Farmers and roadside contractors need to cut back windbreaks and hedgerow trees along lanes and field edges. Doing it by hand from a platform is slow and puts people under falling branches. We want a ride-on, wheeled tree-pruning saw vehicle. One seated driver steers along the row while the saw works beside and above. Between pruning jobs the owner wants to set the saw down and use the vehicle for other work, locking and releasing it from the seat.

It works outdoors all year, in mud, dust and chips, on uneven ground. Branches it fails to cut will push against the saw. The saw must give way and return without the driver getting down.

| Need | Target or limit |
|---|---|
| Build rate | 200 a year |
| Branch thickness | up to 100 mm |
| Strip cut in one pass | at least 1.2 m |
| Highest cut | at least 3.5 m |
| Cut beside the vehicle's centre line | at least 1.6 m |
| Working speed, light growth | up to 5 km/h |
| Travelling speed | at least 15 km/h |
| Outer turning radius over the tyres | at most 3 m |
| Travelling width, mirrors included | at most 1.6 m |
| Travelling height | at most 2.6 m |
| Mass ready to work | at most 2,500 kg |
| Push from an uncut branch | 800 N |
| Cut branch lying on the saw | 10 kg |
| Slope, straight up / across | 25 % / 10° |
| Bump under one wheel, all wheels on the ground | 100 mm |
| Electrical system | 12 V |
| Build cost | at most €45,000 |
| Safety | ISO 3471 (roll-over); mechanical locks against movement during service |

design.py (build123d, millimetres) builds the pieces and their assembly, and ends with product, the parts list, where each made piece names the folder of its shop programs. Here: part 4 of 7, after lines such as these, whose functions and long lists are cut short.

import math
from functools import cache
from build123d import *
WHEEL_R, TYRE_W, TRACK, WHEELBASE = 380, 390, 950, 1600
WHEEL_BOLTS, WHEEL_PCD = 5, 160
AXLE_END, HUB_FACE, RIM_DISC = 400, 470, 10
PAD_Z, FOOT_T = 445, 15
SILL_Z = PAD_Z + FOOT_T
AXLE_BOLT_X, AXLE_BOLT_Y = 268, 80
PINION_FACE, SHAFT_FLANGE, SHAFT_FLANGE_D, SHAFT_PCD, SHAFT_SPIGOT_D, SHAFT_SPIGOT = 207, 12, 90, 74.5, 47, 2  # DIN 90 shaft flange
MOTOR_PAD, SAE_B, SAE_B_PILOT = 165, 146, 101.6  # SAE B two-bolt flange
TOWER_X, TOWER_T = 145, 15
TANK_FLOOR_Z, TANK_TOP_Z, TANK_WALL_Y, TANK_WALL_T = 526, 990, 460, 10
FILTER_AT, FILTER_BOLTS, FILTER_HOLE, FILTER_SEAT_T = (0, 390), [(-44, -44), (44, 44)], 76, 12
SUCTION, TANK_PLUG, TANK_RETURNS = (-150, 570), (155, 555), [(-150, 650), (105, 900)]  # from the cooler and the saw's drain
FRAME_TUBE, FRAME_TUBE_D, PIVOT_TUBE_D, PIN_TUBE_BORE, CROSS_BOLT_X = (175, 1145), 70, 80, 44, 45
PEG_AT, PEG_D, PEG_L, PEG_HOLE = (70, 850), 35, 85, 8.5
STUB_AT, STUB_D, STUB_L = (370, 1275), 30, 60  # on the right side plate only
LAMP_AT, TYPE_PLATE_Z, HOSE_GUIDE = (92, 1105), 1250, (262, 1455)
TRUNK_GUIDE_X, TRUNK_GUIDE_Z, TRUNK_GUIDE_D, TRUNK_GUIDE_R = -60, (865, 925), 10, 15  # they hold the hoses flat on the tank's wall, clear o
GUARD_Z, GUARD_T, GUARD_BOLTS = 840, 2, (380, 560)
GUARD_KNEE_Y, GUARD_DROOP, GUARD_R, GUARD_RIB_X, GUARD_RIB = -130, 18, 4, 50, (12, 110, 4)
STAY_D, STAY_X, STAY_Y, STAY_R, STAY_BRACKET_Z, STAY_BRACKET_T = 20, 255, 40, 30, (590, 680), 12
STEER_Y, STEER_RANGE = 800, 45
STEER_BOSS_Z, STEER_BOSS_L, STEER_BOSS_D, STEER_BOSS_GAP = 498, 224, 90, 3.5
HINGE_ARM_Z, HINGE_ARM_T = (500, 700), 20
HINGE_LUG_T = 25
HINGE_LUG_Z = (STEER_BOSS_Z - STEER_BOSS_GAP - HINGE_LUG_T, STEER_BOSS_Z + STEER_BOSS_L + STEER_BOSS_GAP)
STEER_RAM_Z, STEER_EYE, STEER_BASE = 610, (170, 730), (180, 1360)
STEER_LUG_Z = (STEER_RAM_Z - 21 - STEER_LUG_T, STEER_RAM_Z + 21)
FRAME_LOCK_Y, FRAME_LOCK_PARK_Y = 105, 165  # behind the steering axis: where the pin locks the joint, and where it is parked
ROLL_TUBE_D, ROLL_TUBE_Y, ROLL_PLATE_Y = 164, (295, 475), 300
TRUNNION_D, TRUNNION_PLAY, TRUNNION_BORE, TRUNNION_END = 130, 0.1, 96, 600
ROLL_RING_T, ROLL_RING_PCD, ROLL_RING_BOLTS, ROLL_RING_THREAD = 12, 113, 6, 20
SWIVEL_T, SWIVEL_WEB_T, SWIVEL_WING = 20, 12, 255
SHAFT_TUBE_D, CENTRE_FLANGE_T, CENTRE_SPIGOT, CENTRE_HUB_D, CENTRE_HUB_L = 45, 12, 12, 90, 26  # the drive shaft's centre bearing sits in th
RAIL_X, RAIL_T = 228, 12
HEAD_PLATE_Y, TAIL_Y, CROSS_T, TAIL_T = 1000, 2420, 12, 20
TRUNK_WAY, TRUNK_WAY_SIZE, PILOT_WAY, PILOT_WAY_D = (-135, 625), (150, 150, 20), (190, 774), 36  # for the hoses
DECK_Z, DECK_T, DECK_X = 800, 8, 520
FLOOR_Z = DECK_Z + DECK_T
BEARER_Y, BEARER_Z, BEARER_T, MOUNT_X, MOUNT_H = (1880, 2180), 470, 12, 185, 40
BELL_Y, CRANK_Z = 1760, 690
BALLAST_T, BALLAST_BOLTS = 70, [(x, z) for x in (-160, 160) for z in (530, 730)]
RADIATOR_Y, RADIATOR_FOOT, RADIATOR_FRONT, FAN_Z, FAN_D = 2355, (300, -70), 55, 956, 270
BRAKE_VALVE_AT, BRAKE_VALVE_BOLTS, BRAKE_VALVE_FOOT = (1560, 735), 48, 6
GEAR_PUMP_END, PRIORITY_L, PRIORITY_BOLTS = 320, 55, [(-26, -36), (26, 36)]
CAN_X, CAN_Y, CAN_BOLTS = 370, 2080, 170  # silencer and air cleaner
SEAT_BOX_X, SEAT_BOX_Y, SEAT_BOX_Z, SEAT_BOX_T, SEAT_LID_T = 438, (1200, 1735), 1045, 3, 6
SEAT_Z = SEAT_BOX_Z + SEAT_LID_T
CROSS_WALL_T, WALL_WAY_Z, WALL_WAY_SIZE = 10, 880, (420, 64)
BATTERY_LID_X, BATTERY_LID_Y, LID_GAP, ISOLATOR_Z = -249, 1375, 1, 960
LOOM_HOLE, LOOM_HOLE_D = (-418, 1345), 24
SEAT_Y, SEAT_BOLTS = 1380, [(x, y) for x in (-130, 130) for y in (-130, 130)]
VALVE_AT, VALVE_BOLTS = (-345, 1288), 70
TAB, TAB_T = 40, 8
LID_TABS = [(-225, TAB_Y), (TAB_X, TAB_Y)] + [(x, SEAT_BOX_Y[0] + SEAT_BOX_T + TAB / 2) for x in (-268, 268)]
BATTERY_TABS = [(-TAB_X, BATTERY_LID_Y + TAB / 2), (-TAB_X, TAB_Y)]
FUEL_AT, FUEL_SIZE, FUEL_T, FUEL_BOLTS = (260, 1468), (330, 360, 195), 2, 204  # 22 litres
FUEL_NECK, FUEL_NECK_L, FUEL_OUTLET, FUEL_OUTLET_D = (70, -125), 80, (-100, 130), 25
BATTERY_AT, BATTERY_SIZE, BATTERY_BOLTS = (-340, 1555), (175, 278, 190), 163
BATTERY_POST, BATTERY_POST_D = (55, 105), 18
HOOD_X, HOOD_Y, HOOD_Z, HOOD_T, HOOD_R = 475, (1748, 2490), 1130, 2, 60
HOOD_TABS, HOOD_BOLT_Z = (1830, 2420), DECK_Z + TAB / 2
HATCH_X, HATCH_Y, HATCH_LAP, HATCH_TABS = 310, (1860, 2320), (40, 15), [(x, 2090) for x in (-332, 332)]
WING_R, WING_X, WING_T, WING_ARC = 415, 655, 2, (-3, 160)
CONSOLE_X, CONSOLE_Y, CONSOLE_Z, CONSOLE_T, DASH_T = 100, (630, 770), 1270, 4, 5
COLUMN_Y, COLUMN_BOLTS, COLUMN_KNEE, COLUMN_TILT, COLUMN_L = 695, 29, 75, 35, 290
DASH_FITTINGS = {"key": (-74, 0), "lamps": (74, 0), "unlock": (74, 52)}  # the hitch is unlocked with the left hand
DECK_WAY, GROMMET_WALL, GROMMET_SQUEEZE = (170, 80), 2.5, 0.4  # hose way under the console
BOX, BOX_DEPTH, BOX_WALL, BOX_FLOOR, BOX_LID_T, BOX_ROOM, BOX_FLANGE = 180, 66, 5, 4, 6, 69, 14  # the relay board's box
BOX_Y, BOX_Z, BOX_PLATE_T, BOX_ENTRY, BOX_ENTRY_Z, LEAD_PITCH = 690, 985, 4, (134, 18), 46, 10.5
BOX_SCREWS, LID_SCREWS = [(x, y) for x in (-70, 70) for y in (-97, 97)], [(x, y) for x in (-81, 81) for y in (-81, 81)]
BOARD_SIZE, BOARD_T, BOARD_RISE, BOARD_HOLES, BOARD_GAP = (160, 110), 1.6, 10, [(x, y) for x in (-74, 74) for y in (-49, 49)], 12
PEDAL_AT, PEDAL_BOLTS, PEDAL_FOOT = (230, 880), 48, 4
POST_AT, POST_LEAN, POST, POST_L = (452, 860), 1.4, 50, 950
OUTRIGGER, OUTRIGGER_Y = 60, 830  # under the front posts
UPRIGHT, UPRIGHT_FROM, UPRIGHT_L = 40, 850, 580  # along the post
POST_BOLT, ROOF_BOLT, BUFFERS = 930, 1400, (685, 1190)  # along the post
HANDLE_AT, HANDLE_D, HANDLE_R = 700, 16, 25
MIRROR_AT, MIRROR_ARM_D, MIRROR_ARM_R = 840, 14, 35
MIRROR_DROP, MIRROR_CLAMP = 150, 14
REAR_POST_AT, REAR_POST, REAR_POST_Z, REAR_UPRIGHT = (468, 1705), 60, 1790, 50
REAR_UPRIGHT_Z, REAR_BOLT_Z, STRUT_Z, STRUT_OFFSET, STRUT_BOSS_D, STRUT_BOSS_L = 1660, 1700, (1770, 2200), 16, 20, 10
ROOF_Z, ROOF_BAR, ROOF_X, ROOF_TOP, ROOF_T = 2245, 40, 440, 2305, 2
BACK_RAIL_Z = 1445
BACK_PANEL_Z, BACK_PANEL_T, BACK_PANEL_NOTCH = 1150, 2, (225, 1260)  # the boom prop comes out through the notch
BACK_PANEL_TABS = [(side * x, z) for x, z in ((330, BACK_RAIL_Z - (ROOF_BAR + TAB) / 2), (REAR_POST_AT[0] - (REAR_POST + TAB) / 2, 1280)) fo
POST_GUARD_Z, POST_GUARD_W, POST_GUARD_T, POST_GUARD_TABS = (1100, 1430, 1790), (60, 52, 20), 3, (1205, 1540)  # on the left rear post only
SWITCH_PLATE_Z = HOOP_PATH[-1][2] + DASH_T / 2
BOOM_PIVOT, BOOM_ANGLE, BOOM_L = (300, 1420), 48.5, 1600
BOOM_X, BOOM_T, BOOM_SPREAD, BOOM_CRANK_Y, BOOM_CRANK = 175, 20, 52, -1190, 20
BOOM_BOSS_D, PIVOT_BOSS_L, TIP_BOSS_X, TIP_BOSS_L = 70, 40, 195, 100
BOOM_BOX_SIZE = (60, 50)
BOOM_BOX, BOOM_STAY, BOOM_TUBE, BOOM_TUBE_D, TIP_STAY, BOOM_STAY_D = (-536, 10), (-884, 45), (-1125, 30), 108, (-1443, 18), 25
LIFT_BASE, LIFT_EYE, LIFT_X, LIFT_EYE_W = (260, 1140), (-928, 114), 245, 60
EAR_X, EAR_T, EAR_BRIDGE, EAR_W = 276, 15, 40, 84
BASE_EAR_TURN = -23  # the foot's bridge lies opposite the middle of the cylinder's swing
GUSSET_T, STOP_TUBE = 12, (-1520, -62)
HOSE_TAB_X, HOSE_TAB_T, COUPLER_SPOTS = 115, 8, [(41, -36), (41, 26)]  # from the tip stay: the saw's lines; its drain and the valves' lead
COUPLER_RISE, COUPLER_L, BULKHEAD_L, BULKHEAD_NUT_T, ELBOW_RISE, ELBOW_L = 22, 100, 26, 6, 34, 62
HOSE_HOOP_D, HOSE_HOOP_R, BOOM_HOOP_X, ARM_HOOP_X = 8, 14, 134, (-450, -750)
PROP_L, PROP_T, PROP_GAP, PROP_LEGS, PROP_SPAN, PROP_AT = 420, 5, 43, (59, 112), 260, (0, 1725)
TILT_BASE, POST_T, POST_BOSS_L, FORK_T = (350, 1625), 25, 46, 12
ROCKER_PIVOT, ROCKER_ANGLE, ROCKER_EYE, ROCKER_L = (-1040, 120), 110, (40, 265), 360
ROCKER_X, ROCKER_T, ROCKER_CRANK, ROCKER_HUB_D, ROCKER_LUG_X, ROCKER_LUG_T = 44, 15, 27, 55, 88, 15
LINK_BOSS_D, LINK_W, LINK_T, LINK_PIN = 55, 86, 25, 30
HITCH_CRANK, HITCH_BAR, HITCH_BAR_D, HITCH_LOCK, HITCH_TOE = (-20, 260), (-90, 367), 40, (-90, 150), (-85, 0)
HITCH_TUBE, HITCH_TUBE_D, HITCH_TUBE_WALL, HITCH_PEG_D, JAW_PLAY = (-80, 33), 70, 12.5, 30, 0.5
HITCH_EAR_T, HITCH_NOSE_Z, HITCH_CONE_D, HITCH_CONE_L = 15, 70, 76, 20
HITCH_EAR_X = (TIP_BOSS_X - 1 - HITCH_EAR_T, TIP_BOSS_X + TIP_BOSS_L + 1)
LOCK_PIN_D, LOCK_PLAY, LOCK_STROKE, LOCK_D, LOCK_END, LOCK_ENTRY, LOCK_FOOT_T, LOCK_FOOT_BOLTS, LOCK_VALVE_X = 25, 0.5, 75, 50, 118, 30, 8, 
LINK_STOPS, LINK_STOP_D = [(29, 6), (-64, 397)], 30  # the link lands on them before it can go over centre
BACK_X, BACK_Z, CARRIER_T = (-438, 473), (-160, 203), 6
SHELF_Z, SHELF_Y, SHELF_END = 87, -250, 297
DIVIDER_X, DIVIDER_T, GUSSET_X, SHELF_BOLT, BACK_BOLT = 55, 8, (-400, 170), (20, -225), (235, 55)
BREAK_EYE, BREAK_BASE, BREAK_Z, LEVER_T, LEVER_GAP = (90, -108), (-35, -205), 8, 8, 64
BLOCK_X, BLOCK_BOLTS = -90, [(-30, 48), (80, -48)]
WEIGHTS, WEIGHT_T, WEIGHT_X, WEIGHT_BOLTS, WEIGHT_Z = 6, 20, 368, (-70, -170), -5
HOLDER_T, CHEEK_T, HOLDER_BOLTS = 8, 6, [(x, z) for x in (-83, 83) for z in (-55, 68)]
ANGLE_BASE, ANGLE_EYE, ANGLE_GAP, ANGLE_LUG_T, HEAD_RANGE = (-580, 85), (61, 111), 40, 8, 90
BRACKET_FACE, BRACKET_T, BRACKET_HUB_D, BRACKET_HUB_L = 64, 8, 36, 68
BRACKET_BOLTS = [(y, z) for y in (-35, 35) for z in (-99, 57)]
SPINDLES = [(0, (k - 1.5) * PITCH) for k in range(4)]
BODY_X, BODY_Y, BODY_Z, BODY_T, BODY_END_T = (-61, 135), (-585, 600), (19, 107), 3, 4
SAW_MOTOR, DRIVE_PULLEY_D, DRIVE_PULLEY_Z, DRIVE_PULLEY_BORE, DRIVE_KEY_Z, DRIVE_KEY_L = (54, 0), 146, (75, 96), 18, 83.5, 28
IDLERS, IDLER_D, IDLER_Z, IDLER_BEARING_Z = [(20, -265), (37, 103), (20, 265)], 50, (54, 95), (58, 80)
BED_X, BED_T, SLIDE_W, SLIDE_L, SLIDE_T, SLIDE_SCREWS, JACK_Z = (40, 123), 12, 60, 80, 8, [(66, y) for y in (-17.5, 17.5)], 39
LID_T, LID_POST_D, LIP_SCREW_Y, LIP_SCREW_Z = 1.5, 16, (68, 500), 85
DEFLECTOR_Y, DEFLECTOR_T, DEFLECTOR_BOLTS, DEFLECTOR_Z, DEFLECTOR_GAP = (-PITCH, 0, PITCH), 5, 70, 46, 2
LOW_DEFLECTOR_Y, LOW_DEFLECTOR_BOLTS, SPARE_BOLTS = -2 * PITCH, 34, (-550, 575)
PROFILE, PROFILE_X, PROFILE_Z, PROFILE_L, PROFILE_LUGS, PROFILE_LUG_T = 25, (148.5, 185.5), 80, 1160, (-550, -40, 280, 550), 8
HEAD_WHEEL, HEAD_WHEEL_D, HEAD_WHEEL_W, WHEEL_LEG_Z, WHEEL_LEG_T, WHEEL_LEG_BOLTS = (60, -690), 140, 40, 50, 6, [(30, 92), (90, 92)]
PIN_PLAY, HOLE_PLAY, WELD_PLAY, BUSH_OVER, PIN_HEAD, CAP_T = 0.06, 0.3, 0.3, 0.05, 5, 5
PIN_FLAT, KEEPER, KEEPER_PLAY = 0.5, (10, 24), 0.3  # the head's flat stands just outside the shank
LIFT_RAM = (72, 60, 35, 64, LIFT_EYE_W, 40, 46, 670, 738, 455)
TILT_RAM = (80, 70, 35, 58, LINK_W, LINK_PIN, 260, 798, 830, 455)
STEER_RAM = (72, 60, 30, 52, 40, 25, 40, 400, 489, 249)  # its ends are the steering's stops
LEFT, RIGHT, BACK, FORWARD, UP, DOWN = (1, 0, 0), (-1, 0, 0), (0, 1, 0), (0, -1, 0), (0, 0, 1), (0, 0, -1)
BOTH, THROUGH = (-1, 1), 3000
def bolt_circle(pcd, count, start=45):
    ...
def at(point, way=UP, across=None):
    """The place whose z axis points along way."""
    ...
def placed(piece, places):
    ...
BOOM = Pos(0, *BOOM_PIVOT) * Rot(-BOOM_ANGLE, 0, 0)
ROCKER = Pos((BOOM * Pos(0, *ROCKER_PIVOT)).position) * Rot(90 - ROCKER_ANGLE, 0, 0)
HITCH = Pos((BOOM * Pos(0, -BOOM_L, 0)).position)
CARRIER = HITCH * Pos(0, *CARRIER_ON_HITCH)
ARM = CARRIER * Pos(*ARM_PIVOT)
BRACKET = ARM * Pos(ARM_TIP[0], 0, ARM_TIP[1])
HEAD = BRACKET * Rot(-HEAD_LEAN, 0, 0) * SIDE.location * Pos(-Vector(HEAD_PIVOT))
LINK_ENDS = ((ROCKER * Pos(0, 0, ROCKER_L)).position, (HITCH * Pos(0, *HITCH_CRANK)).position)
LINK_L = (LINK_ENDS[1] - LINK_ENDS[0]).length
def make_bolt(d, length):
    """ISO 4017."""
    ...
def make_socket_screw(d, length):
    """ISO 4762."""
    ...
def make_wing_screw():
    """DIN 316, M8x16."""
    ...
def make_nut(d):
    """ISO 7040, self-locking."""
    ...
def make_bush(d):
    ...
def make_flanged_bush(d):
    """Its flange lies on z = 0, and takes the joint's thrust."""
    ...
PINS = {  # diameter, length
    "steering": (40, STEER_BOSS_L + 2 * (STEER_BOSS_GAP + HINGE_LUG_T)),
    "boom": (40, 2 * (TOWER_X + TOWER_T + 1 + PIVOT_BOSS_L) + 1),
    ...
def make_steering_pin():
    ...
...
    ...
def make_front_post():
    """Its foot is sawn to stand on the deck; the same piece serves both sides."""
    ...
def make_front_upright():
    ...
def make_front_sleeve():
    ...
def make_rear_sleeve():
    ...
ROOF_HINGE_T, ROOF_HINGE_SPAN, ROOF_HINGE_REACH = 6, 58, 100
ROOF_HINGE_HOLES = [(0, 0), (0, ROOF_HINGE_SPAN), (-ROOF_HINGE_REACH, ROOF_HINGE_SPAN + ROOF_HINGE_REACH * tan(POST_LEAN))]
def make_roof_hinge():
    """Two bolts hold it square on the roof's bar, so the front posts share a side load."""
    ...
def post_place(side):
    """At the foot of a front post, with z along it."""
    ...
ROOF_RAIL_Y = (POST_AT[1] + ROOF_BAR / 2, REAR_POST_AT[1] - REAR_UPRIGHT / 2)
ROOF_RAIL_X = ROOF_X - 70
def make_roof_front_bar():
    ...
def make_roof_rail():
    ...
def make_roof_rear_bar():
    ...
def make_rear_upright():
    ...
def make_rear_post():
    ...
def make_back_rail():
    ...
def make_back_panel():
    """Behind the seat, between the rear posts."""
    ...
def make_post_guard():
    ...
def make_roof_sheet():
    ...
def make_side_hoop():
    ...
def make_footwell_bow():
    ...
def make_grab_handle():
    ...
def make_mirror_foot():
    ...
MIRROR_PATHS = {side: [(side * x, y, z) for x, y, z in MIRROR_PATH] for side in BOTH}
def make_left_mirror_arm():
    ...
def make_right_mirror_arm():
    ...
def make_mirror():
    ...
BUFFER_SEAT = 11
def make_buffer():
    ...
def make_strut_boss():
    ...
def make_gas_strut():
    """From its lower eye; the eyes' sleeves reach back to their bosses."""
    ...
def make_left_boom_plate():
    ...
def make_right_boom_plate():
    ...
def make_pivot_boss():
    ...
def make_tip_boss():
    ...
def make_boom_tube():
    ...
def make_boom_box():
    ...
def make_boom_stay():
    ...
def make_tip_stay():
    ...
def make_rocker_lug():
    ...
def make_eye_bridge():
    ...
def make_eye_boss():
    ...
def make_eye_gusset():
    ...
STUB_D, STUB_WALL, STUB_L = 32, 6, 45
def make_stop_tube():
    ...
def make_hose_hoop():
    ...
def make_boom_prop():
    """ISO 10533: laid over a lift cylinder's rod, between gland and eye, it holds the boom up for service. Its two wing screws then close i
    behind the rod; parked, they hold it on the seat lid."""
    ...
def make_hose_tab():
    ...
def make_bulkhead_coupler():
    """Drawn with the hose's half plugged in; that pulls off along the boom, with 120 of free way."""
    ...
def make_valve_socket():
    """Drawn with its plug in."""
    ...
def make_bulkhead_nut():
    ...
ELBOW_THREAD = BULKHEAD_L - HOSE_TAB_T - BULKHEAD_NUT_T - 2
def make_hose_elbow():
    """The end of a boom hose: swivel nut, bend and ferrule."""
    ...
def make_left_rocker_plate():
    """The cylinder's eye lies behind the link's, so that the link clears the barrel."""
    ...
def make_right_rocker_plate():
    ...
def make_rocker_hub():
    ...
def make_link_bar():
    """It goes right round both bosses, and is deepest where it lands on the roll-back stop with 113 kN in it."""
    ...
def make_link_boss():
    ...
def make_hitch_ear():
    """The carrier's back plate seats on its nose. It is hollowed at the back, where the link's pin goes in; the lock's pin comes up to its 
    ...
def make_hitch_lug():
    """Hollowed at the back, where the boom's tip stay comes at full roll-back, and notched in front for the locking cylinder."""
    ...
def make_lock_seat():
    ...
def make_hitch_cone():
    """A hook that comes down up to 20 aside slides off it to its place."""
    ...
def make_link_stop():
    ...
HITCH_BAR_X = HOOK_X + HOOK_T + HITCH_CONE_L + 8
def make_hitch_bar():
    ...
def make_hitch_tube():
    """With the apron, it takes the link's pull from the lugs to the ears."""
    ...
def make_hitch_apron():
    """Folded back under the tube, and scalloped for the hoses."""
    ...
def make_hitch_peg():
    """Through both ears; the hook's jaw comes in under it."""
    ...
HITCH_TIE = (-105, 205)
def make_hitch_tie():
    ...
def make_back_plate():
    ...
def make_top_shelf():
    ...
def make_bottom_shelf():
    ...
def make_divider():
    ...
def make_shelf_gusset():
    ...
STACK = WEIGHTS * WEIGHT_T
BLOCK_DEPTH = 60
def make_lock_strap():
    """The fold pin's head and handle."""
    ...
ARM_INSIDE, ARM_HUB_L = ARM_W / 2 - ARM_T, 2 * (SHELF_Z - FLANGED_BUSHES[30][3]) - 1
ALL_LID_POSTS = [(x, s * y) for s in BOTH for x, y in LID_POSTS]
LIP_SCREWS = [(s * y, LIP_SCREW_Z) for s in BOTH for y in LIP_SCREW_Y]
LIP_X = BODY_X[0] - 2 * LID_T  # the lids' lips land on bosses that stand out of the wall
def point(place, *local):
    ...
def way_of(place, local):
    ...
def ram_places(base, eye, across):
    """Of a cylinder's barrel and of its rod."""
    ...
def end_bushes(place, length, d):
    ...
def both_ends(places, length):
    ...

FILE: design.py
def outward(unit, x, y, z):
    """A pair of places at -x and +x, each pointing away from the middle."""
    return [unit * at((side * x, y, z), (side, 0, 0), BACK) for side in BOTH]


def flat_pair(unit, x, t, *more):
    """A pair of plates that are drawn from x = 0 to t, with their inner faces at -x and +x."""
    return [unit * Pos(u, *more) for u in (-x - t, x)]


GROUND, HALF_TURN, OVER = Pos(), Rot(0, 0, 180), Rot(180, 0, 0)
SIDES = (HALF_TURN, GROUND)
AXLES = (Pos(0, 0, WHEEL_R), Pos(0, WHEELBASE, WHEEL_R) * HALF_TURN)
HUBS = [at((0, y, WHEEL_R), (side, 0, 0), FORWARD) for y in (0, WHEELBASE) for side in BOTH]
SHAFT_HALVES = [at((0, STEER_Y, WHEEL_R), way, LEFT) for way in (FORWARD, BACK)]
DRIVE_MOTOR = at((0, WHEELBASE + MOTOR_PAD, WHEEL_R), BACK, LEFT)
PUMP = at((0, BELL_Y, CRANK_Z), FORWARD, LEFT)
STEER_BOSS = Pos(0, STEER_Y, STEER_BOSS_Z)
ROLL_TUBE, TRUNNION = (at((0, y, WHEEL_R), BACK, LEFT) for y in (ROLL_TUBE_Y[0], TRUNNION_Y))
PRIORITY_VALVE, BRAKE_VALVE = PUMP * Pos(0, 0, GEAR_PUMP_END), at((RAIL_X, *BRAKE_VALVE_AT), RIGHT, BACK)
OUTRIGGERS = [at((side * POST_AT[0], HEAD_PLATE_Y, DECK_Z - OUTRIGGER / 2), FORWARD, LEFT) for side in BOTH]
ISOLATOR = at((0, SEAT_BOX_Y[0], ISOLATOR_Z), FORWARD, LEFT)
SWITCH_AT = {name: Pos(*spot, SWITCH_PLATE_Z) for name, spot in SWITCH_SPOTS.items()}
CROSS_BOLTS = [Pos(CROSS_BOLT_X, y, z + d / 2) for (y, z), d in ((BOOM_PIVOT, PIVOT_TUBE_D), (LIFT_BASE, FRAME_TUBE_D))]
TANK_BACK, FILTER = TANK_WALL_Y + TANK_WALL_T, Pos(*FILTER_AT, TANK_TOP_Z + FILTER_SEAT_T)
FOOT_EAR = Pos(0, *LIFT_BASE) * Rot(BASE_EAR_TURN, 0, 0)
EYE_EAR = BOOM * Pos(0, *LIFT_EYE) * OVER
POST_BOSS = at((-POST_BOSS_L / 2, *TILT_BASE), LEFT)
PIVOT_BOSSES = outward(BOOM, TOWER_X + TOWER_T + 1, 0, 0)
TIP_BOSSES = outward(BOOM, TIP_BOSS_X, -BOOM_L, 0)
STUBS = [BOOM * Pos(side * (BOOM_X + BOOM_T + BOOM_SPREAD + STUB_D / 2), *STOP_TUBE) for side in BOTH]
HOSE_TABS = BOOM * Pos(0, *TIP_STAY)
BULKHEADS = [HOSE_TABS * at((side * HOSE_TAB_X, *spot), (-side, 0, 0), BACK) for spot in COUPLER_SPOTS for side in BOTH]  # pointing inward, x toward the boom's pivot
VALVE_SOCKET = BULKHEADS.pop(2)
ROCKER_HUB = ROCKER * at((0.5 - ROCKER_LUG_X, 0, 0), LEFT)
LINK = at(LINK_ENDS[0], LINK_ENDS[1] - LINK_ENDS[0], LEFT)
LINK_BOSSES = [LINK * at((-LINK_W / 2, 0, z), LEFT) for z in (0, LINK_L)]
ARM_HUB = ARM * Pos(0, 0, -ARM_HUB_L / 2)
BRACKET_HUB = BRACKET * at((0, -BRACKET_HUB_L / 2 - 0.5, 0), BACK)
LEVER_Z = (BREAK_Z - LEVER_GAP / 2 - LEVER_T, BREAK_Z + LEVER_GAP / 2)
ANGLE_LUG_Y = (-ANGLE_GAP / 2, ANGLE_GAP / 2 + ANGLE_LUG_T)
POSTS = [post_place(side) for side in BOTH]
POST_FRAMES = [post * turn for post, turn in zip(POSTS, SIDES)]  # leaning with the posts, x to the driver's left
MIRROR_ARMS = [frame * Pos(side * POST / 2, 0, MIRROR_AT) for frame, side in zip(POST_FRAMES, BOTH)]
MIRRORS = [arm * Pos(*MIRROR_PATHS[side][-1][:2], -MIRROR_DROP) for arm, side in zip(MIRROR_ARMS, BOTH)]
REAR_POSTS = [Pos(side * REAR_POST_AT[0], REAR_POST_AT[1], 0) * turn for side, turn in zip(BOTH, SIDES)]
ROOF_BOLTS = [frame * at((side * x, -UPRIGHT / 2 - ROOF_HINGE_T, ROOF_BOLT + z), FORWARD) for frame, side in zip(POST_FRAMES, BOTH) for x, z in ROOF_HINGE_HOLES]
POST_BOLTS = [post * at((POST / 2, 0, POST_BOLT), LEFT) for post in POSTS]
REAR_BOLTS = [Pos(side * REAR_POST_AT[0], REAR_POST_AT[1], 0) * at((0, -REAR_POST / 2, REAR_BOLT_Z), FORWARD) for side in BOTH]
BACK_PANEL, POST_GUARD = Pos(0, REAR_POST_AT[1] - ROOF_BAR / 2, 0), Pos(REAR_POST_AT[0] + REAR_POST / 2, REAR_POST_AT[1] + ROOF_BAR / 2, 0)
ON_BACK_PANEL = [BACK_PANEL * at((x, 0, z), FORWARD, LEFT) for x, z in BACK_PANEL_TABS]
ON_POST_GUARD = [POST_GUARD * at((TAB / 2, -POST_GUARD_T, z), BACK, LEFT) for z in POST_GUARD_TABS]
STRUT_X = -REAR_POST / 2 - STRUT_OFFSET
BUFFER_PLACES = [frame * at((0, -size / 2, z), FORWARD) for frame in POST_FRAMES for size, z in zip((POST, UPRIGHT), BUFFERS)]
RELAY_BOX = at((0, BOX_Y, BOX_Z), BACK, RIGHT)
BOARD = RELAY_BOX * Pos(0, BOARD_RISE, BOARD_GAP)
DASH = Pos(0, COLUMN_Y, CONSOLE_Z + DASH_T)
FUEL_TANK, BATTERY = Pos(*FUEL_AT, FLOOR_Z), Pos(*BATTERY_AT, FLOOR_Z)
ROOF_FRONT_BAR = at((-ROOF_X, POST_AT[1], ROOF_Z + ROOF_BAR / 2), LEFT, DOWN)
SHELF_TOP = SHELF_Z + CARRIER_T
CHEEK_X = STACK / 2
WEIGHT_BOLT_PLACES = [CARRIER * at((WEIGHT_X + CHEEK_X + CHEEK_T, y, WEIGHT_Z), LEFT) for y in WEIGHT_BOLTS]
HOLDER_BOLT_PLACES = [CARRIER * at((WEIGHT_X + x, -CARRIER_T - HOLDER_T, z), FORWARD) for x, z in HOLDER_BOLTS]
BLOCK_BOLT_PLACES = [CARRIER * at((BLOCK_X + x, -CARRIER_T - BLOCK_DEPTH, z), FORWARD) for x, z in BLOCK_BOLTS]
PROFILES = [HEAD * at((x, -PROFILE_L / 2, PROFILE_Z + PROFILE / 2), BACK, LEFT) for x in PROFILE_X]
WHEEL_LEG_BOLT_PLACES = [HEAD * at((x, BODY_Y[0] - BODY_END_T - WHEEL_LEG_T, z), FORWARD) for x, z in WHEEL_LEG_BOLTS]
LOCK = HITCH * Pos(0, *HITCH_LOCK)
FOLD_PIN = ARM * Pos(*BREAK_EYE, LEVER_Z[1] + LEVER_T)
SPINDLE_PLACES = [HEAD * Pos(*spot) for spot in SPINDLES]
IDLER_PLACES = [HEAD * Pos(*spot) for spot in IDLERS]
IDLER_LANES = [HEAD * Pos(0, y) for _, y in IDLERS]
JACK_BOSSES = [lane * at((BODY_X[1], 0, JACK_Z), LEFT, BACK) for lane in IDLER_LANES]
JACK_L = 80
MOTOR = HEAD * Pos(*SAW_MOTOR)
DEFLECTOR_BOLT_PLACES = [HEAD * at((BODY_X[0] - DEFLECTOR_T, y + s * half, DEFLECTOR_Z), RIGHT)
                         for y, half in [(y, DEFLECTOR_BOLTS) for y in DEFLECTOR_Y] + [(LOW_DEFLECTOR_Y, LOW_DEFLECTOR_BOLTS)] for s in BOTH]
SPARE_BOLT_PLACES = [HEAD * at((BODY_X[0], y, DEFLECTOR_Z), RIGHT) for y in SPARE_BOLTS]
LIP_SCREW_PLACES = [HEAD * at((LIP_X, y, z), RIGHT) for y, z in LIP_SCREWS]
BRACKET_BOLT_PLACES = [BRACKET * at((-BRACKET_FACE, y, z), LEFT) for y, z in BRACKET_BOLTS]
SHELF_BOLT_PLACES = [CARRIER * at((*SHELF_BOLT, side * SHELF_TOP), (0, 0, side)) for side in BOTH] + [CARRIER * at((BACK_BOLT[0], -CARRIER_T, BACK_BOLT[1]), FORWARD)]
STAYS = [Pos(0, y * STAY_Y) * turn for turn in SIDES for y in BOTH]
GUARDS = [Pos(side * sum(GUARD_BOLTS) / 2, 0, GUARD_Z) for side in BOTH]
GUARD_FRONTS = [guard * Pos(0, GUARD_KNEE_Y, -GUARD_R) * Rot(GUARD_DROOP, 0, 0) * HALF_TURN * Pos(0, 8, GUARD_R + GUARD_T) for guard in GUARDS]

STEER_RAM_AT = ram_places((*STEER_BASE, STEER_RAM_Z), (*STEER_EYE, STEER_RAM_Z), UP)
LIFT_RAMS_AT = [ram_places((side * LIFT_X, *LIFT_BASE), point(BOOM, side * LIFT_X, *LIFT_EYE), RIGHT) for side in BOTH]
TILT_RAM_AT = ram_places((0, *TILT_BASE), point(ROCKER, 0, *ROCKER_EYE), LEFT)
BREAK_RAM_AT = ram_places(point(CARRIER, *BREAK_BASE, BREAK_Z), point(ARM, *BREAK_EYE, BREAK_Z), DOWN)
ANGLE_RAM_AT = ram_places(point(ARM, ANGLE_BASE[0], 0, ANGLE_BASE[1]), point(BRACKET, ANGLE_EYE[0], 0, ANGLE_EYE[1]), BACK)


def centred(kind, middle, way, flat):
    return at(Vector(middle) + Vector(way) * PINS[kind][1] / 2, way, flat)


PIN_PLACES = {  # each pin's head, pointing out, with x toward its keeper
    "steering": [at((0, STEER_Y, HINGE_LUG_Z[1] + HINGE_LUG_T), UP, BACK)],
    "boom": [centred("boom", BOOM.position, LEFT, UP)],
    "hitch": [place * HALF_TURN for place in outward(HITCH, HITCH_EAR_X[1] + HITCH_EAR_T, 0, 0)],
    "rocker": [centred("rocker", ROCKER.position, LEFT, way_of(BOOM, BACK))],
    "lift foot": [centred("lift foot", (0, *LIFT_BASE), LEFT, UP)],
    "lift eye": [place * HALF_TURN for place in outward(BOOM, EAR_X + EAR_T, *LIFT_EYE)],
    "arm": [centred("arm", ARM.position, UP, LEFT)],
    "link": [centred("link", middle, LEFT, flat) for middle, flat in zip((TILT_RAM_AT[1].position, *LINK_ENDS), (way_of(ROCKER, FORWARD), way_of(ROCKER, DOWN), FORWARD))],
    "tilt": [centred("tilt", TILT_RAM_AT[0].position, RIGHT, way_of(TILT_RAM_AT[0], UP))],
    "ram": [centred("ram", end.position, UP, flat) for end, flat in zip(STEER_RAM_AT, (LEFT, RIGHT))],
    "head": [centred("head", BRACKET.position, BACK, LEFT)],
    "angle": [centred("angle", end.position, BACK, flat) for end, flat in zip(ANGLE_RAM_AT, (DOWN, (-ANGLE_EYE[0], 0, -ANGLE_EYE[1])))],
    "break-back": [centred("break-back", BREAK_RAM_AT[0].position, UP, LEFT)],
}
PIN_HEADS = {f"{kind.capitalize()} pin-{k}": (kind, place) for kind, places in PIN_PLACES.items() for k, place in enumerate(places, 1)}
PIN_ENDS = [(name, PINS[kind][0], end) for name, (kind, place) in PIN_HEADS.items() for end in [place * Pos(0, 0, -PINS[kind][1]) * OVER] + [place] * (kind in ("boom", "lift foot"))]
KEEPERS = {  # unit: its pins, each with the plate that its keeper is welded on
    "Frame": {"Steering pin-1": "Hinge lug-2", "Ram pin-1": "Steering anchor-2"},
    "Swivel": {"Ram pin-2": "Steering lever-2"},
    "Boom": {"Rocker pin-1": "Left boom plate-1", "Lift eye pin-1": "Lift ear-3", "Lift eye pin-2": "Lift ear-4"},
    "Rocker": {"Link pin-1": "Left rocker plate-1", "Link pin-2": "Left rocker plate-1"},
    "Hitch": {"Hitch pin-1": "Hitch ear-3", "Hitch pin-2": "Hitch ear-4", "Link pin-3": "Hitch lug-2"},
    "Carrier": {"Arm pin-1": "Top shelf-1", "Break-back pin-1": "Ram anchor-2"},
    "Arm": {"Head pin-1": "Arm side-2", "Angle pin-1": "Angle anchor-2"},
    "Bracket": {"Angle pin-2": "Bracket lever-2"},
}
KEEPERS_AT = {unit: [place * Pos(PINS[kind][0] / 2 + PIN_FLAT + KEEPER_PLAY, 0) for kind, place in map(PIN_HEADS.get, pins)] for unit, pins in KEEPERS.items()}
CAPS = {40: "Large cap", 30: "Medium cap", 25: "Medium cap", 20: "Heavy washer", 16: "Heavy washer"}


def pin_ends(*sizes):
    return [end for _, d, end in PIN_ENDS if d in sizes]


def under(places, grip):
    """Where the nuts of through bolts sit."""
    return [place * Pos(0, 0, -grip) * OVER for place in places]


def on_each(places, spots, z=0, turn=GROUND):
    return [place * Pos(*spot, z) * turn for place in places for spot in spots]


def raised(places, z):
    return [place * Pos(0, 0, z) for place in places]


if __name__ == "__main__":
    assembly = Compound(children=[
        # Rear frame
        *placed(make_frame_rail(), flat_pair(GROUND, RAIL_X, RAIL_T, 0, 0)),  # Frame rail
        make_head_plate(),  # Head plate-1
        at((TRUNK_WAY[0], HEAD_PLATE_Y, TRUNK_WAY[1]), FORWARD, LEFT) * make_grommet(*TRUNK_WAY_SIZE),  # Trunk grommet-1
        *placed(make_grommet(PILOT_WAY_D, PILOT_WAY_D), [at((side * PILOT_WAY[0], HEAD_PLATE_Y, PILOT_WAY[1]), FORWARD) for side in BOTH]),  # Pilot grommet
        make_tail_plate(),  # Tail plate-1
        *placed(make_hinge_lug(), [Pos(0, STEER_Y, z) for z in HINGE_LUG_Z]),  # Hinge lug
        *placed(make_steering_anchor(), [Pos(*STEER_BASE, z) for z in STEER_LUG_Z]),  # Steering anchor
        *placed(make_keeper(), KEEPERS_AT["Frame"]),  # Frame keeper
        *placed(make_outrigger(), OUTRIGGERS),  # Outrigger
        *placed(make_tube_plug(OUTRIGGER, 4, 8), raised(OUTRIGGERS, HEAD_PLATE_Y - OUTRIGGER_Y)),  # Outrigger plug
        make_step(),  # Step-1
        *placed(make_engine_bearer(), [Pos(0, y, BEARER_Z) for y in BEARER_Y]),  # Engine bearer

        *placed(make_axle_foot(), [Pos(0, y, PAD_Z) * turn * Pos(AXLE_BOLT_X, 0) for y in (0, WHEELBASE) for turn in SIDES]),  # Axle foot
        make_deck(),  # Deck-1
        make_seat_box(),  # Seat box-1
        make_cross_wall(),  # Cross wall-1
        at((0, SEAT_BOX_Y[1], WALL_WAY_Z), FORWARD, LEFT) * make_grommet(*WALL_WAY_SIZE),  # Wall grommet-1
        *placed(make_tab(), [*on_each([GROUND], LID_TABS, SEAT_BOX_Z - TAB_T), *(p for y in HOOD_TABS for p in outward(GROUND, HOOD_X - HOOD_T - TAB_T, y, HOOD_BOLT_Z)),
                             *(at((0, CONSOLE_Y[1] - TAB_T, z), BACK, LEFT) for z in CONSOLE_TABS), *on_each([GROUND], BATTERY_TABS, SEAT_BOX_Z - TAB_T),
                             *on_each([GROUND], HATCH_TABS, HOOD_Z - HOOD_T - TAB_T), *raised(ON_BACK_PANEL + ON_POST_GUARD, -TAB_T)]),  # Tab
        *placed(make_rear_mudguard(), [Pos(x, WHEELBASE, WHEEL_R) for x in (-WING_X, RAIL_X + RAIL_T)]),  # Rear mudguard
        *placed(make_mudguard_skirt(), flat_pair(GROUND, WING_X, WING_T, WHEELBASE, WHEEL_R)),  # Mudguard skirt
        make_console(),  # Console-1
        make_dash(),  # Dash-1
        RELAY_BOX * make_box_plate(),  # Box plate-1
        *placed(make_front_post(), POSTS),  # Front post
        *placed(make_rear_post(), raised(REAR_POSTS, FLOOR_Z)),  # Rear post
        at((REAR_POST / 2 - REAR_POST_AT[0], REAR_POST_AT[1], BACK_RAIL_Z), LEFT, UP) * make_back_rail(),  # Back rail-1
        *placed(make_side_hoop(), [Pos(side * REAR_POST_AT[0], 0, 0) for side in BOTH]),  # Side hoop
        make_switch_plate(),  # Switch plate-1
        make_footwell_bow(),  # Footwell bow-1
        *placed(make_grab_handle(), on_each(POSTS, [(POST / 2, 0)], HANDLE_AT)),  # Grab handle
        *placed(make_mirror_foot(), on_each(POSTS, [(POST / 2, 0)], MIRROR_AT)),  # Mirror foot
        MIRROR_ARMS[0] * make_right_mirror_arm(),  # Right mirror arm-1
        MIRROR_ARMS[1] * make_left_mirror_arm(),  # Left mirror arm-1
        *placed(make_mirror(), MIRRORS),  # Mirror
        *placed(make_bolt(6, 10), [mirror_place * at((0, -MIRROR_ARM_D / 2 - 10, 0), FORWARD) for mirror_place in MIRRORS]),  # Mirror bolt
        # Roof
        *placed(make_front_upright(), raised(POSTS, UPRIGHT_FROM)),  # Front upright
        *placed(make_rear_upright(), raised(REAR_POSTS, REAR_UPRIGHT_Z)),  # Rear upright
        at((-REAR_POST_AT[0] - REAR_UPRIGHT / 2, REAR_POST_AT[1], ROOF_TOP - REAR_UPRIGHT / 2), LEFT, UP) * make_roof_rear_bar(),  # Roof rear bar-1
        *placed(make_roof_rail(), [at((side * ROOF_RAIL_X, ROOF_RAIL_Y[0], ROOF_Z + ROOF_BAR / 2), BACK, LEFT) for side in BOTH]),  # Roof rail
        ROOF_FRONT_BAR * make_roof_front_bar(),  # Roof front bar-1
        *placed(make_tube_plug(ROOF_BAR, 3, 6), both_ends([ROOF_FRONT_BAR], 2 * ROOF_X)),  # Roof bar plug
        Pos(0, 0, ROOF_Z + ROOF_BAR) * make_roof_sheet(),  # Roof sheet-1
        *placed(make_roof_hinge(), [post * Pos(0, y, ROOF_BOLT) for post, y in zip(POSTS, (UPRIGHT / 2 + ROOF_HINGE_T, -UPRIGHT / 2))]),  # Roof hinge
        *placed(make_front_sleeve(), raised(ROOF_BOLTS, -ROOF_HINGE_T - UPRIGHT) + raised(POST_BOLTS, -(POST + UPRIGHT) / 2)),  # Front sleeve
        *placed(make_rear_sleeve(), raised(REAR_BOLTS, -(REAR_POST + REAR_UPRIGHT) / 2)),  # Rear sleeve
        *placed(make_bolt(12, 65), ROOF_BOLTS),  # Roof bolt
        *placed(make_bolt(12, 70), POST_BOLTS),  # Front post bolt
        *placed(make_bolt(12, 80), REAR_BOLTS),  # Rear post bolt
        *placed(make_nut(12), under(ROOF_BOLTS, UPRIGHT + ROOF_HINGE_T) + under(POST_BOLTS, POST) + under(REAR_BOLTS, REAR_POST)),  # Roof nut
        *placed(make_buffer(), BUFFER_PLACES),  # Buffer
        *placed(make_socket_screw(4, 16), raised(BUFFER_PLACES, BUFFER_SEAT)),  # Buffer screw
        *placed(make_strut_boss(), [post * at((-size / 2, 0, z), RIGHT) for size, z in zip((REAR_POST, REAR_UPRIGHT), STRUT_Z) for post in REAR_POSTS]),  # Strut boss
        *placed(make_gas_strut(), on_each(REAR_POSTS, [(STRUT_X, 0)], STRUT_Z[0])),  # Gas strut
        *placed(make_bolt(8, 20), [post * at((STRUT_X - 6, 0, STRUT_Z[0]), RIGHT) for post in REAR_POSTS]),  # Strut foot bolt
        *placed(make_bolt(8, 25), [post * at((STRUT_X - 6, 0, STRUT_Z[1]), RIGHT) for post in REAR_POSTS]),  # Strut head bolt
        # Engine bay
        *placed(make_engine_mount(), on_each([GROUND], ENGINE_FEET, BEARER_Z + BEARER_T)),  # Engine mount
        make_engine(),  # Engine-1
        *placed(make_bolt(10, 25), on_each([GROUND], ENGINE_FEET, ENGINE_FOOT_Z + ENGINE_FOOT_T)),  # Engine bolt
        PUMP * make_pump_set(),  # Pump set-1
        PRIORITY_VALVE * make_priority_valve(),  # Priority valve-1
        *placed(make_bolt(8, 70), on_each([PRIORITY_VALVE], PRIORITY_BOLTS, PRIORITY_L)),  # Priority valve bolt
        BRAKE_VALVE * make_brake_valve(),  # Brake valve-1
        *placed(make_bolt(6, 16), on_each([BRAKE_VALVE], [(side * BRAKE_VALVE_BOLTS, 0) for side in BOTH], BRAKE_VALVE_FOOT)),  # Brake valve bolt
        DRIVE_MOTOR * make_drive_motor(),  # Drive motor-1
        DRIVE_MOTOR * make_drive_motor_shaft(),  # Drive motor shaft-1
        *placed(make_bolt(12, 30), on_each([PUMP, DRIVE_MOTOR], [(-SAE_B / 2, 0), (SAE_B / 2, 0)], 15)),  # Flange bolt
        Pos(0, RADIATOR_Y, 0) * make_radiator(),  # Radiator-1
        Pos(-CAN_X, CAN_Y, FLOOR_Z) * make_silencer(),  # Silencer-1
        Pos(CAN_X, CAN_Y, FLOOR_Z) * make_air_cleaner(),  # Air cleaner-1
        FUEL_TANK * make_fuel_trough(),  # Fuel trough-1
        FUEL_TANK * make_fuel_tank_top(),  # Fuel tank top-1
        FUEL_TANK * Pos(*FUEL_NECK, FUEL_SIZE[2]) * make_fuel_neck(),  # Fuel neck-1
        FUEL_TANK * Pos(*FUEL_OUTLET, FUEL_SIZE[2]) * make_fuel_pickup(),  # Fuel pickup-1
        *placed(make_filler_cap(), [FUEL_TANK * Pos(*FUEL_NECK, FUEL_SIZE[2] + FUEL_NECK_L), Pos(*NECK_PATH[-1])]),  # Filler cap
        BATTERY * make_battery(),  # Battery-1
        BATTERY * Pos(*BATTERY_POST, BATTERY_SIZE[2]) * make_terminal_fuse(),  # Terminal fuse-1
        BATTERY * make_battery_strap(),  # Battery strap-1
        ISOLATOR * make_isolator(),  # Isolator-1
        ISOLATOR * make_isolator_nut(),  # Isolator nut-1
        Pos(-PEDAL_AT[0], PEDAL_AT[1], FLOOR_Z) * make_pedal(heel=True),  # Pedal-1
        Pos(*PEDAL_AT, FLOOR_Z) * make_pedal(heel=False),  # Brake pedal-1
        *placed(make_bolt(8, 12), [Pos(*spot, FLOOR_Z + foot) for spots, foot in zip(DECK_BOLTS.values(), (4, 4, FUEL_T, 3, PEDAL_FOOT)) for spot in spots]),  # Deck bolt
        make_hood(),  # Hood-1
        make_hood_bulkhead(),  # Hood bulkhead-1
        make_hood_grille(),  # Hood grille-1
        make_hood_hatch(),  # Hood hatch-1
        make_ballast(),  # Ballast-1
        *placed(make_bolt(20, 90), [at((x, TAIL_Y + TAIL_T + BALLAST_T, z), BACK) for x, z in BALLAST_BOLTS]),  # Ballast bolt
        # Driver's station
        make_seat_lid(),  # Seat lid-1
        Pos(*LOOM_HOLE, SEAT_Z) * make_grommet(LOOM_HOLE_D, LOOM_HOLE_D),  # Loom grommet-1
        make_battery_lid(),  # Battery lid-1
        *placed(make_wing_screw(), on_each([GROUND], HATCH_TABS, HOOD_Z + HOOD_T) + on_each([GROUND], BATTERY_TABS, SEAT_Z) + on_each([GROUND], PROP_SCREWS, SEAT_Z + PROP_T)),  # Wing screw
        Pos(*PROP_AT, SEAT_Z) * make_boom_prop(),  # Boom prop-1
        Pos(0, SEAT_Y, SEAT_Z) * make_seat(),  # Seat-1
        Pos(*VALVE_AT, SEAT_Z) * make_control_valve(),  # Control valve-1
        *placed(make_bolt(8, 16), on_each([Pos(0, SEAT_Y)], SEAT_BOLTS, SEAT_BOX_Z, OVER) + on_each([Pos(*VALVE_AT)], [(0, -VALVE_BOLTS), (0, VALVE_BOLTS)], SEAT_BOX_Z, OVER)),  # Seat bolt
        *placed(make_bolt(8, 16), on_each([GROUND], LID_TABS, SEAT_Z)),  # Seat lid bolt
        *placed(make_bolt(8, 12), [*(p for y in HOOD_TABS for p in outward(GROUND, HOOD_X, y, HOOD_BOLT_Z)),
                                   *(at((0, CONSOLE_Y[1] + 2, z), BACK) for z in CONSOLE_TABS), *raised(ON_BACK_PANEL, BACK_PANEL_T), *raised(ON_POST_GUARD, POST_GUARD_T)]),  # Panel bolt
        BACK_PANEL * make_back_panel(),  # Back panel-1
        POST_GUARD * make_post_guard(),  # Post guard-1
        DASH * Pos(0, 0, -DASH_T) * make_steering_unit(),  # Steering unit-1
        DASH * make_steering_column(),  # Steering column-1
        *placed(make_bolt(10, 25), on_each([DASH], COLUMN_BOLT_SPOTS, 8)),  # Column bolt
        DASH * Pos(*DASH_FITTINGS["key"]) * make_panel_switch(20),  # Key switch-1
        DASH * Pos(*DASH_FITTINGS["lamps"]) * make_warning_lamps(),  # Warning lamps-1
        SWITCH_AT["selector"] * make_panel_switch(24),  # Selector switch-1
        SWITCH_AT["stop"] * make_panel_switch(36),  # Stop button-1
        SWITCH_AT["start"] * make_panel_switch(22),  # Push button-1
        DASH * Pos(*DASH_FITTINGS["unlock"]) * make_unlock_button(),  # Unlock button-1
        SWITCH_AT["parking"] * make_panel_switch(28),  # Parking switch-1
        SWITCH_AT["throttle"] * make_hand_throttle(),  # Hand throttle-1
        RELAY_BOX * make_relay_box(),  # Relay box-1
        RELAY_BOX * make_box_seal(),  # Box seal-1
        RELAY_BOX * BOX_ENTRY_PLANE.location * make_cable_entry(),  # Cable entry-1
        *placed(make_socket_screw(4, 10), on_each([RELAY_BOX], BOX_SCREWS, BOX_FLOOR)),  # Box screw
        BOARD * make_relay_board(),  # Relay board-1
        *placed(make_socket_screw(4, 8), on_each([BOARD], BOARD_HOLES, BOARD_T)),  # Board screw
        RELAY_BOX * make_relay_box_lid(),  # Relay box lid-1
        *placed(make_socket_screw(4, 16), on_each([RELAY_BOX], LID_SCREWS, BOX_DEPTH + BOX_LID_T)),  # Box lid screw
        make_console_cover(),  # Console cover-1
        Pos(0, COLUMN_Y, FLOOR_Z) * make_grommet(*DECK_WAY),  # Deck grommet-1
        # Axles and wheels
        AXLES[0] * make_front_axle(),  # Front axle-1
        AXLES[1] * make_rear_axle(),  # Rear axle-1
        AXLES[0] * make_pinion_shaft(False),  # Front pinion-1
        AXLES[1] * make_pinion_shaft(True),  # Rear pinion-1
        *placed(make_wheel_hub(), HUBS[:2]),  # Front hub
        *placed(make_wheel_hub(), HUBS[2:]),  # Rear hub
        *placed(make_bolt(20, 40), on_each([Pos(), Pos(0, WHEELBASE)], AXLE_BOLTS, SILL_Z, Rot(0, 0, 30))),  # Axle bolt
        SHAFT_HALVES[0] * make_drive_shaft(False),  # Front drive shaft-1
        SHAFT_HALVES[1] * make_drive_shaft(True),  # Rear drive shaft-1
        TRUNNION * Pos(0, 0, TRUNNION_L) * make_centre_bearing(),  # Centre bearing-1
        *placed(make_bolt(8, 30), on_each([TRUNNION], CENTRE_BEARING_SPOTS, TRUNNION_L + CENTRE_FLANGE_T)),  # Centre bearing bolt
        *placed(make_bolt(8, 25), on_each(SHAFT_HALVES, bolt_circle(SHAFT_PCD, 4), STEER_Y - PINION_FACE - SHAFT_FLANGE, OVER)),  # Shaft bolt
        *placed(make_rim(), raised(HUBS, TRACK / 2)),  # Rim
        *placed(make_tyre(), [at(point(hub, 0, 0, TRACK / 2), LEFT, FORWARD) for hub in HUBS]),  # Tyre
        *placed(make_bolt(16, 30), on_each(HUBS, bolt_circle(WHEEL_PCD, WHEEL_BOLTS), HUB_FACE + RIM_DISC)),  # Wheel bolt
        STEER_RAM_AT[0] * make_barrel(STEER_RAM),  # Steering barrel-1
        STEER_RAM_AT[1] * make_piston_rod(STEER_RAM),  # Steering rod-1
        Pos(0, STEER_Y + FRAME_LOCK_PARK_Y, FLOOR_Z) * make_frame_lock_pin(),  # Frame lock pin-1
        # Swivel
        TRUNNION * make_trunnion(),  # Trunnion-1
        make_swivel_plate(),  # Swivel plate-1
        *placed(make_swivel_web(), flat_pair(GROUND, SWIVEL_X, SWIVEL_WEB_T, 0, 0)),  # Swivel web
        *placed(make_hinge_arm(), [Pos(0, STEER_Y, z) for z in HINGE_ARM_Z]),  # Hinge arm
        STEER_BOSS * make_steering_boss(),  # Steering boss-1
        *placed(make_steering_lever(), [Pos(0, STEER_Y, z) for z in STEER_LUG_Z]),  # Steering lever
        *placed(make_keeper(), KEEPERS_AT["Swivel"]),  # Swivel keeper
        TRUNNION * Pos(0, 0, -ROLL_RING_T) * make_roll_ring(),  # Roll ring-1
        *placed(make_bolt(8, 30), on_each([TRUNNION], ROLL_RING_SPOTS, -ROLL_RING_T, OVER)),  # Roll ring bolt
        # Front frame
        make_right_tower_plate(),  # Right tower plate-1
        make_left_tower_plate(),  # Left tower plate-1
        make_nose_plate(),  # Nose plate-1
        make_tank_floor(),  # Tank floor-1
        make_tank_wall(),  # Tank wall-1
        make_roll_plate(),  # Roll plate-1
        ROLL_TUBE * make_roll_tube(),  # Roll tube-1
        at((-TOWER_X, *FRAME_TUBE), LEFT) * make_frame_tube(),  # Frame tube-1
        at((-TOWER_X, *LIFT_BASE), LEFT, UP) * make_foot_tube(),  # Foot tube-1
        at((-TOWER_X, *BOOM_PIVOT), LEFT, UP) * make_pivot_tube(),  # Pivot tube-1
        make_tilt_post(),  # Tilt post-1
        POST_BOSS * make_post_boss(),  # Post boss-1
        Pos(0, TYPE_PLATE_Y, TYPE_PLATE_Z) * make_type_plate(),  # Type plate-1
        Pos(LAMP_AT[0], FRAME_TUBE[0] - FRAME_TUBE_D / 2, LAMP_AT[1]) * make_lamp_bracket(),  # Lamp bracket-1
        at((LAMP_AT[0], FRAME_TUBE[0] - FRAME_TUBE_D / 2 - TYPE_PLATE_T, LAMP_AT[1]), FORWARD) * make_work_lamp(),  # Work lamp-1
        *placed(make_hose_guide(), [p * OVER for p in outward(GROUND, TOWER_X, *HOSE_GUIDE)]),  # Hose guide
        *placed(make_foot_boss(), outward(GROUND, TOWER_X + TOWER_T, *LIFT_BASE)),  # Foot boss
        *placed(make_foot_bridge(), [FOOT_EAR * Pos(side * (TOWER_X + TOWER_T + EAR_X) / 2, 0) for side in BOTH]),  # Foot bridge
        *placed(make_lift_ear(), flat_pair(FOOT_EAR, EAR_X, EAR_T, 0, 0) + flat_pair(EYE_EAR, EAR_X, EAR_T, 0, 0)),  # Lift ear
        make_filler_neck(),  # Filler neck-1
        Pos(*NECK_PATH[-1]) * OVER * make_neck_collar(),  # Neck collar-1
        make_tie_lug(),  # Tie lug-1
        *placed(make_peg(), outward(GROUND, TOWER_X + TOWER_T, *PEG_AT)),  # Peg
        at((-TOWER_X - TOWER_T, *STUB_AT), RIGHT) * make_tower_stub(),  # Tower stub-1
        *placed(make_foot_gusset(), SIDES),  # Foot gusset
        *placed(make_stay_bracket(), STAYS),  # Stay bracket
        *placed(make_mudguard_stay(), STAYS),  # Mudguard stay
        *placed(make_front_mudguard(), GUARDS),  # Front mudguard
        *placed(make_mudguard_rib(), on_each(GUARD_FRONTS, [(side * GUARD_RIB_X, 0) for side in BOTH])),  # Mudguard rib
        *placed(make_bolt(8, 20), [Pos(side * x, y * STAY_Y, GUARD_Z + GUARD_T) for side in BOTH for x in GUARD_BOLTS for y in BOTH]),  # Mudguard bolt
        Pos(*FILTER_AT, TANK_TOP_Z) * make_filter_seat(),  # Filter seat-1
        FILTER * make_return_filter(),  # Return filter-1
        *placed(make_bolt(8, 20), on_each([FILTER], FILTER_BOLTS, 10)),  # Filter bolt
        at((SUCTION[0], TANK_BACK, SUCTION[1]), BACK) * make_suction_fitting(),  # Suction fitting-1
        at((TANK_PLUG[0], TANK_BACK, TANK_PLUG[1]), BACK) * make_drain_plug(),  # Drain plug-1
        *placed(make_tank_coupler(), [at((x, TANK_BACK, z), BACK) for x, z in TANK_RETURNS]),  # Tank coupler
        *placed(make_trunk_guide(), [at((TRUNK_GUIDE_X, TANK_BACK, z), BACK, LEFT) for z in TRUNK_GUIDE_Z]),  # Trunk guide
        # Boom
        BOOM * make_right_boom_plate(),  # Right boom plate-1
        BOOM * make_left_boom_plate(),  # Left boom plate-1
        BOOM * at((-BOOM_X, *BOOM_BOX), LEFT, BACK) * make_boom_box(),  # Boom box-1
        BOOM * at((-BOOM_X, *BOOM_STAY), LEFT) * make_boom_stay(),  # Boom stay-1
        BOOM * at((-BOOM_X, *BOOM_TUBE), LEFT) * make_boom_tube(),  # Boom tube-1
        BOOM * at((-BOOM_X - BOOM_SPREAD, *TIP_STAY), LEFT) * make_tip_stay(),  # Tip stay-1
        *placed(make_rocker_lug(), flat_pair(BOOM, ROCKER_LUG_X, ROCKER_LUG_T, 0, 0)),  # Rocker lug
        *placed(make_pivot_boss(), PIVOT_BOSSES),  # Pivot boss
        *placed(make_tip_boss(), TIP_BOSSES),  # Tip boss
        *placed(make_eye_boss(), outward(BOOM, BOOM_X + BOOM_T, *LIFT_EYE)),  # Eye boss
        *placed(make_eye_bridge(), [EYE_EAR * Pos(side * (BOOM_X + BOOM_T + EAR_X) / 2, 0) for side in BOTH]),  # Eye bridge
        *placed(make_eye_gusset(), [BOOM * Pos(side * (BOOM_X + BOOM_T), LIFT_EYE[0] - EAR_BRIDGE - EAR_T, LIFT_EYE[1] - EAR_W / 2 + 8 + GUSSET_T * (side < 0)) * Rot(0, 90 - 90 * side, 0) for side in BOTH]),  # Eye gusset
        *placed(make_stop_tube(), STUBS),  # Stop tube

        *placed(make_tube_plug(STUB_D, STUB_WALL, STUB_D / 2), both_ends(STUBS, STUB_L)),  # Stub plug
        *placed(make_hose_hoop(), [BOOM * Pos(side * BOOM_HOOP_X, BOOM_BOX[0], BOOM_BOX[1] + BOOM_BOX_SIZE[1] / 2) for side in BOTH]),  # Boom hose hoop
        *placed(make_hose_tab(), flat_pair(HOSE_TABS, HOSE_TAB_X, HOSE_TAB_T, 0, 0)),  # Hose tab
        *placed(make_bulkhead_coupler(), BULKHEADS),  # Bulkhead coupler
        VALVE_SOCKET * make_valve_socket(),  # Valve socket-1
        *placed(make_bulkhead_nut(), under([*BULKHEADS[:2], VALVE_SOCKET, BULKHEADS[2]], HOSE_TAB_T)),  # Bulkhead nut
        *placed(make_hose_elbow(), under(BULKHEADS, BULKHEAD_L - ELBOW_THREAD)),  # Hose elbow
        *placed(make_keeper(), KEEPERS_AT["Boom"]),  # Boom keeper
        *placed(make_barrel(LIFT_RAM), [ram[0] for ram in LIFT_RAMS_AT]),  # Lift barrel
        *placed(make_piston_rod(LIFT_RAM), [ram[1] for ram in LIFT_RAMS_AT]),  # Lift rod
        # Tilt linkage and hitch
        TILT_RAM_AT[0] * make_barrel(TILT_RAM, fork=True),  # Tilt barrel-1
        TILT_RAM_AT[1] * make_piston_rod(TILT_RAM),  # Tilt rod-1
        ROCKER * make_right_rocker_plate(),  # Right rocker plate-1
        ROCKER * make_left_rocker_plate(),  # Left rocker plate-1
        ROCKER_HUB * make_rocker_hub(),  # Rocker hub-1
        *placed(make_keeper(), KEEPERS_AT["Rocker"]),  # Rocker keeper
        LINK * make_link_bar(),  # Link bar-1
        *placed(make_link_boss(), LINK_BOSSES),  # Link boss
        *placed(make_hitch_ear(), [p for x in HITCH_EAR_X for p in flat_pair(HITCH, x, HITCH_EAR_T, 0, 0)]),  # Hitch ear
        *placed(make_hitch_lug(), flat_pair(HITCH, ROCKER_X, ROCKER_T, 0, 0)),  # Hitch lug
        *placed(make_link_stop(), [HITCH * at((-ROCKER_X, *spot), LEFT) for spot in LINK_STOPS]),  # Link stop
        HITCH * at((-HITCH_BAR_X, *HITCH_BAR), LEFT) * make_hitch_bar(),  # Hitch bar-1
        HITCH * at((-HITCH_EAR_X[0], *HITCH_TUBE), LEFT) * make_hitch_tube(),  # Hitch tube-1
        HITCH * make_hitch_apron(),  # Hitch apron-1
        *placed(make_hitch_peg(), outward(HITCH, HITCH_EAR_X[0], *HITCH_TUBE)),  # Hitch peg
        *placed(make_hitch_tie(), flat_pair(HITCH, TIP_BOSS_X - 1, TIP_BOSS_L + 2, *HITCH_TIE)),  # Hitch tie
        *placed(make_hitch_cone(), outward(HITCH, HITCH_EAR_X[1] + HITCH_EAR_T, *HITCH_BAR)),  # Hitch cone
        *placed(make_keeper(), KEEPERS_AT["Hitch"]),  # Hitch keeper
        LOCK * make_lock_seat(),  # Lock seat-1
        LOCK * make_lock_barrel(),  # Lock barrel-1
        *placed(make_lock_pin(), outward(LOCK, 0, 0, 0)),  # Lock pin
        *placed(make_bolt(8, 16), [LOCK * at((0, LOCK_D / 2 - LOCK_FOOT_T, side * LOCK_FOOT_BOLTS), FORWARD) for side in BOTH]),  # Lock bolt
        # Pivots
        *placed(make_bush(40), [*PIVOT_BOSSES, *(p for boss in TIP_BOSSES for p in end_bushes(boss, TIP_BOSS_L, 40))]),  # Bush 40
        *placed(make_bush(30), [*end_bushes(ROCKER_HUB, 2 * ROCKER_LUG_X - 1, 30), POST_BOSS * Pos(0, 0, 3), *(p for boss in LINK_BOSSES for p in end_bushes(boss, LINK_W, 30))]),  # Bush 30
        *placed(make_flanged_bush(TRUNNION_D), both_ends([ROLL_TUBE], ROLL_TUBE_Y[1] - ROLL_TUBE_Y[0])),  # Flanged bush 130
        *placed(make_flanged_bush(40), both_ends([STEER_BOSS], STEER_BOSS_L)),  # Flanged bush 40
        *placed(make_flanged_bush(30), both_ends([ARM_HUB], ARM_HUB_L)),  # Flanged bush 30
        *placed(make_bush(20), end_bushes(BRACKET_HUB, BRACKET_HUB_L + 1, 20)),  # Bush 20
        *placed(make_steering_pin(), PIN_PLACES["steering"]),  # Steering pin
        *placed(make_boom_pin(), PIN_PLACES["boom"]),  # Boom pin
        *placed(make_hitch_pin(), PIN_PLACES["hitch"]),  # Hitch pin
        *placed(make_rocker_pin(), PIN_PLACES["rocker"]),  # Rocker pin
        *placed(make_lift_foot_pin(), PIN_PLACES["lift foot"]),  # Lift foot pin
        *placed(make_lift_eye_pin(), PIN_PLACES["lift eye"]),  # Lift eye pin
        *placed(make_arm_pin(), PIN_PLACES["arm"]),  # Arm pin
        *placed(make_link_pin(), PIN_PLACES["link"]),  # Link pin
        *placed(make_tilt_pin(), PIN_PLACES["tilt"]),  # Tilt pin
        *placed(make_ram_pin(), PIN_PLACES["ram"]),  # Ram pin
        *placed(make_head_pin(), PIN_PLACES["head"]),  # Head pin
        *placed(make_angle_pin(), PIN_PLACES["angle"]),  # Angle pin
        *placed(make_break_back_pin(), PIN_PLACES["break-back"]),  # Break-back pin
        *placed(make_large_cap(), pin_ends(40)),  # Large cap
        *placed(make_medium_cap(), pin_ends(30, 25)),  # Medium cap
        *placed(make_heavy_washer(), pin_ends(20, 16) + on_each([HEAD], ALL_LID_POSTS, BODY_Z[1] + LID_T)),  # Heavy washer
        FOLD_PIN * make_fold_pin(),  # Fold pin-1
        FOLD_PIN * make_lock_strap(),  # Lock strap-1
        FOLD_PIN * Pos(0, 0, LINCH_FROM_END - FOLD_PIN_L) * make_linch_pin(),  # Linch pin-1
        *placed(make_bolt(10, 100), CROSS_BOLTS),  # Cross bolt
        *placed(make_nut(10), under(CROSS_BOLTS[:1], PIVOT_TUBE_D) + under(CROSS_BOLTS[1:], FRAME_TUBE_D)),  # Cross nut
        *placed(make_bolt(12, 25), raised(pin_ends(40, 30, 25), CAP_T)),  # Large pin bolt
        *placed(make_bolt(10, 20), raised([*pin_ends(20, 16), FOLD_PIN], CAP_T)),  # Small pin bolt
        # Carrier
        CARRIER * make_back_plate(),  # Back plate-1
        CARRIER * Pos(0, 0, SHELF_Z) * make_top_shelf(),  # Top shelf-1
        CARRIER * Pos(0, 0, -SHELF_TOP) * make_bottom_shelf(),  # Bottom shelf-1
        CARRIER * Pos(DIVIDER_X, 0) * make_divider(),  # Divider-1
        *placed(make_shelf_gusset(), [CARRIER * Pos(x, -CARRIER_T, -SHELF_TOP) for x in GUSSET_X]),  # Shelf gusset
        *placed(make_bolt(10, 20), SHELF_BOLT_PLACES),  # Shelf bolt
        *placed(make_nut(10), under(SHELF_BOLT_PLACES, CARRIER_T)),  # Shelf nut
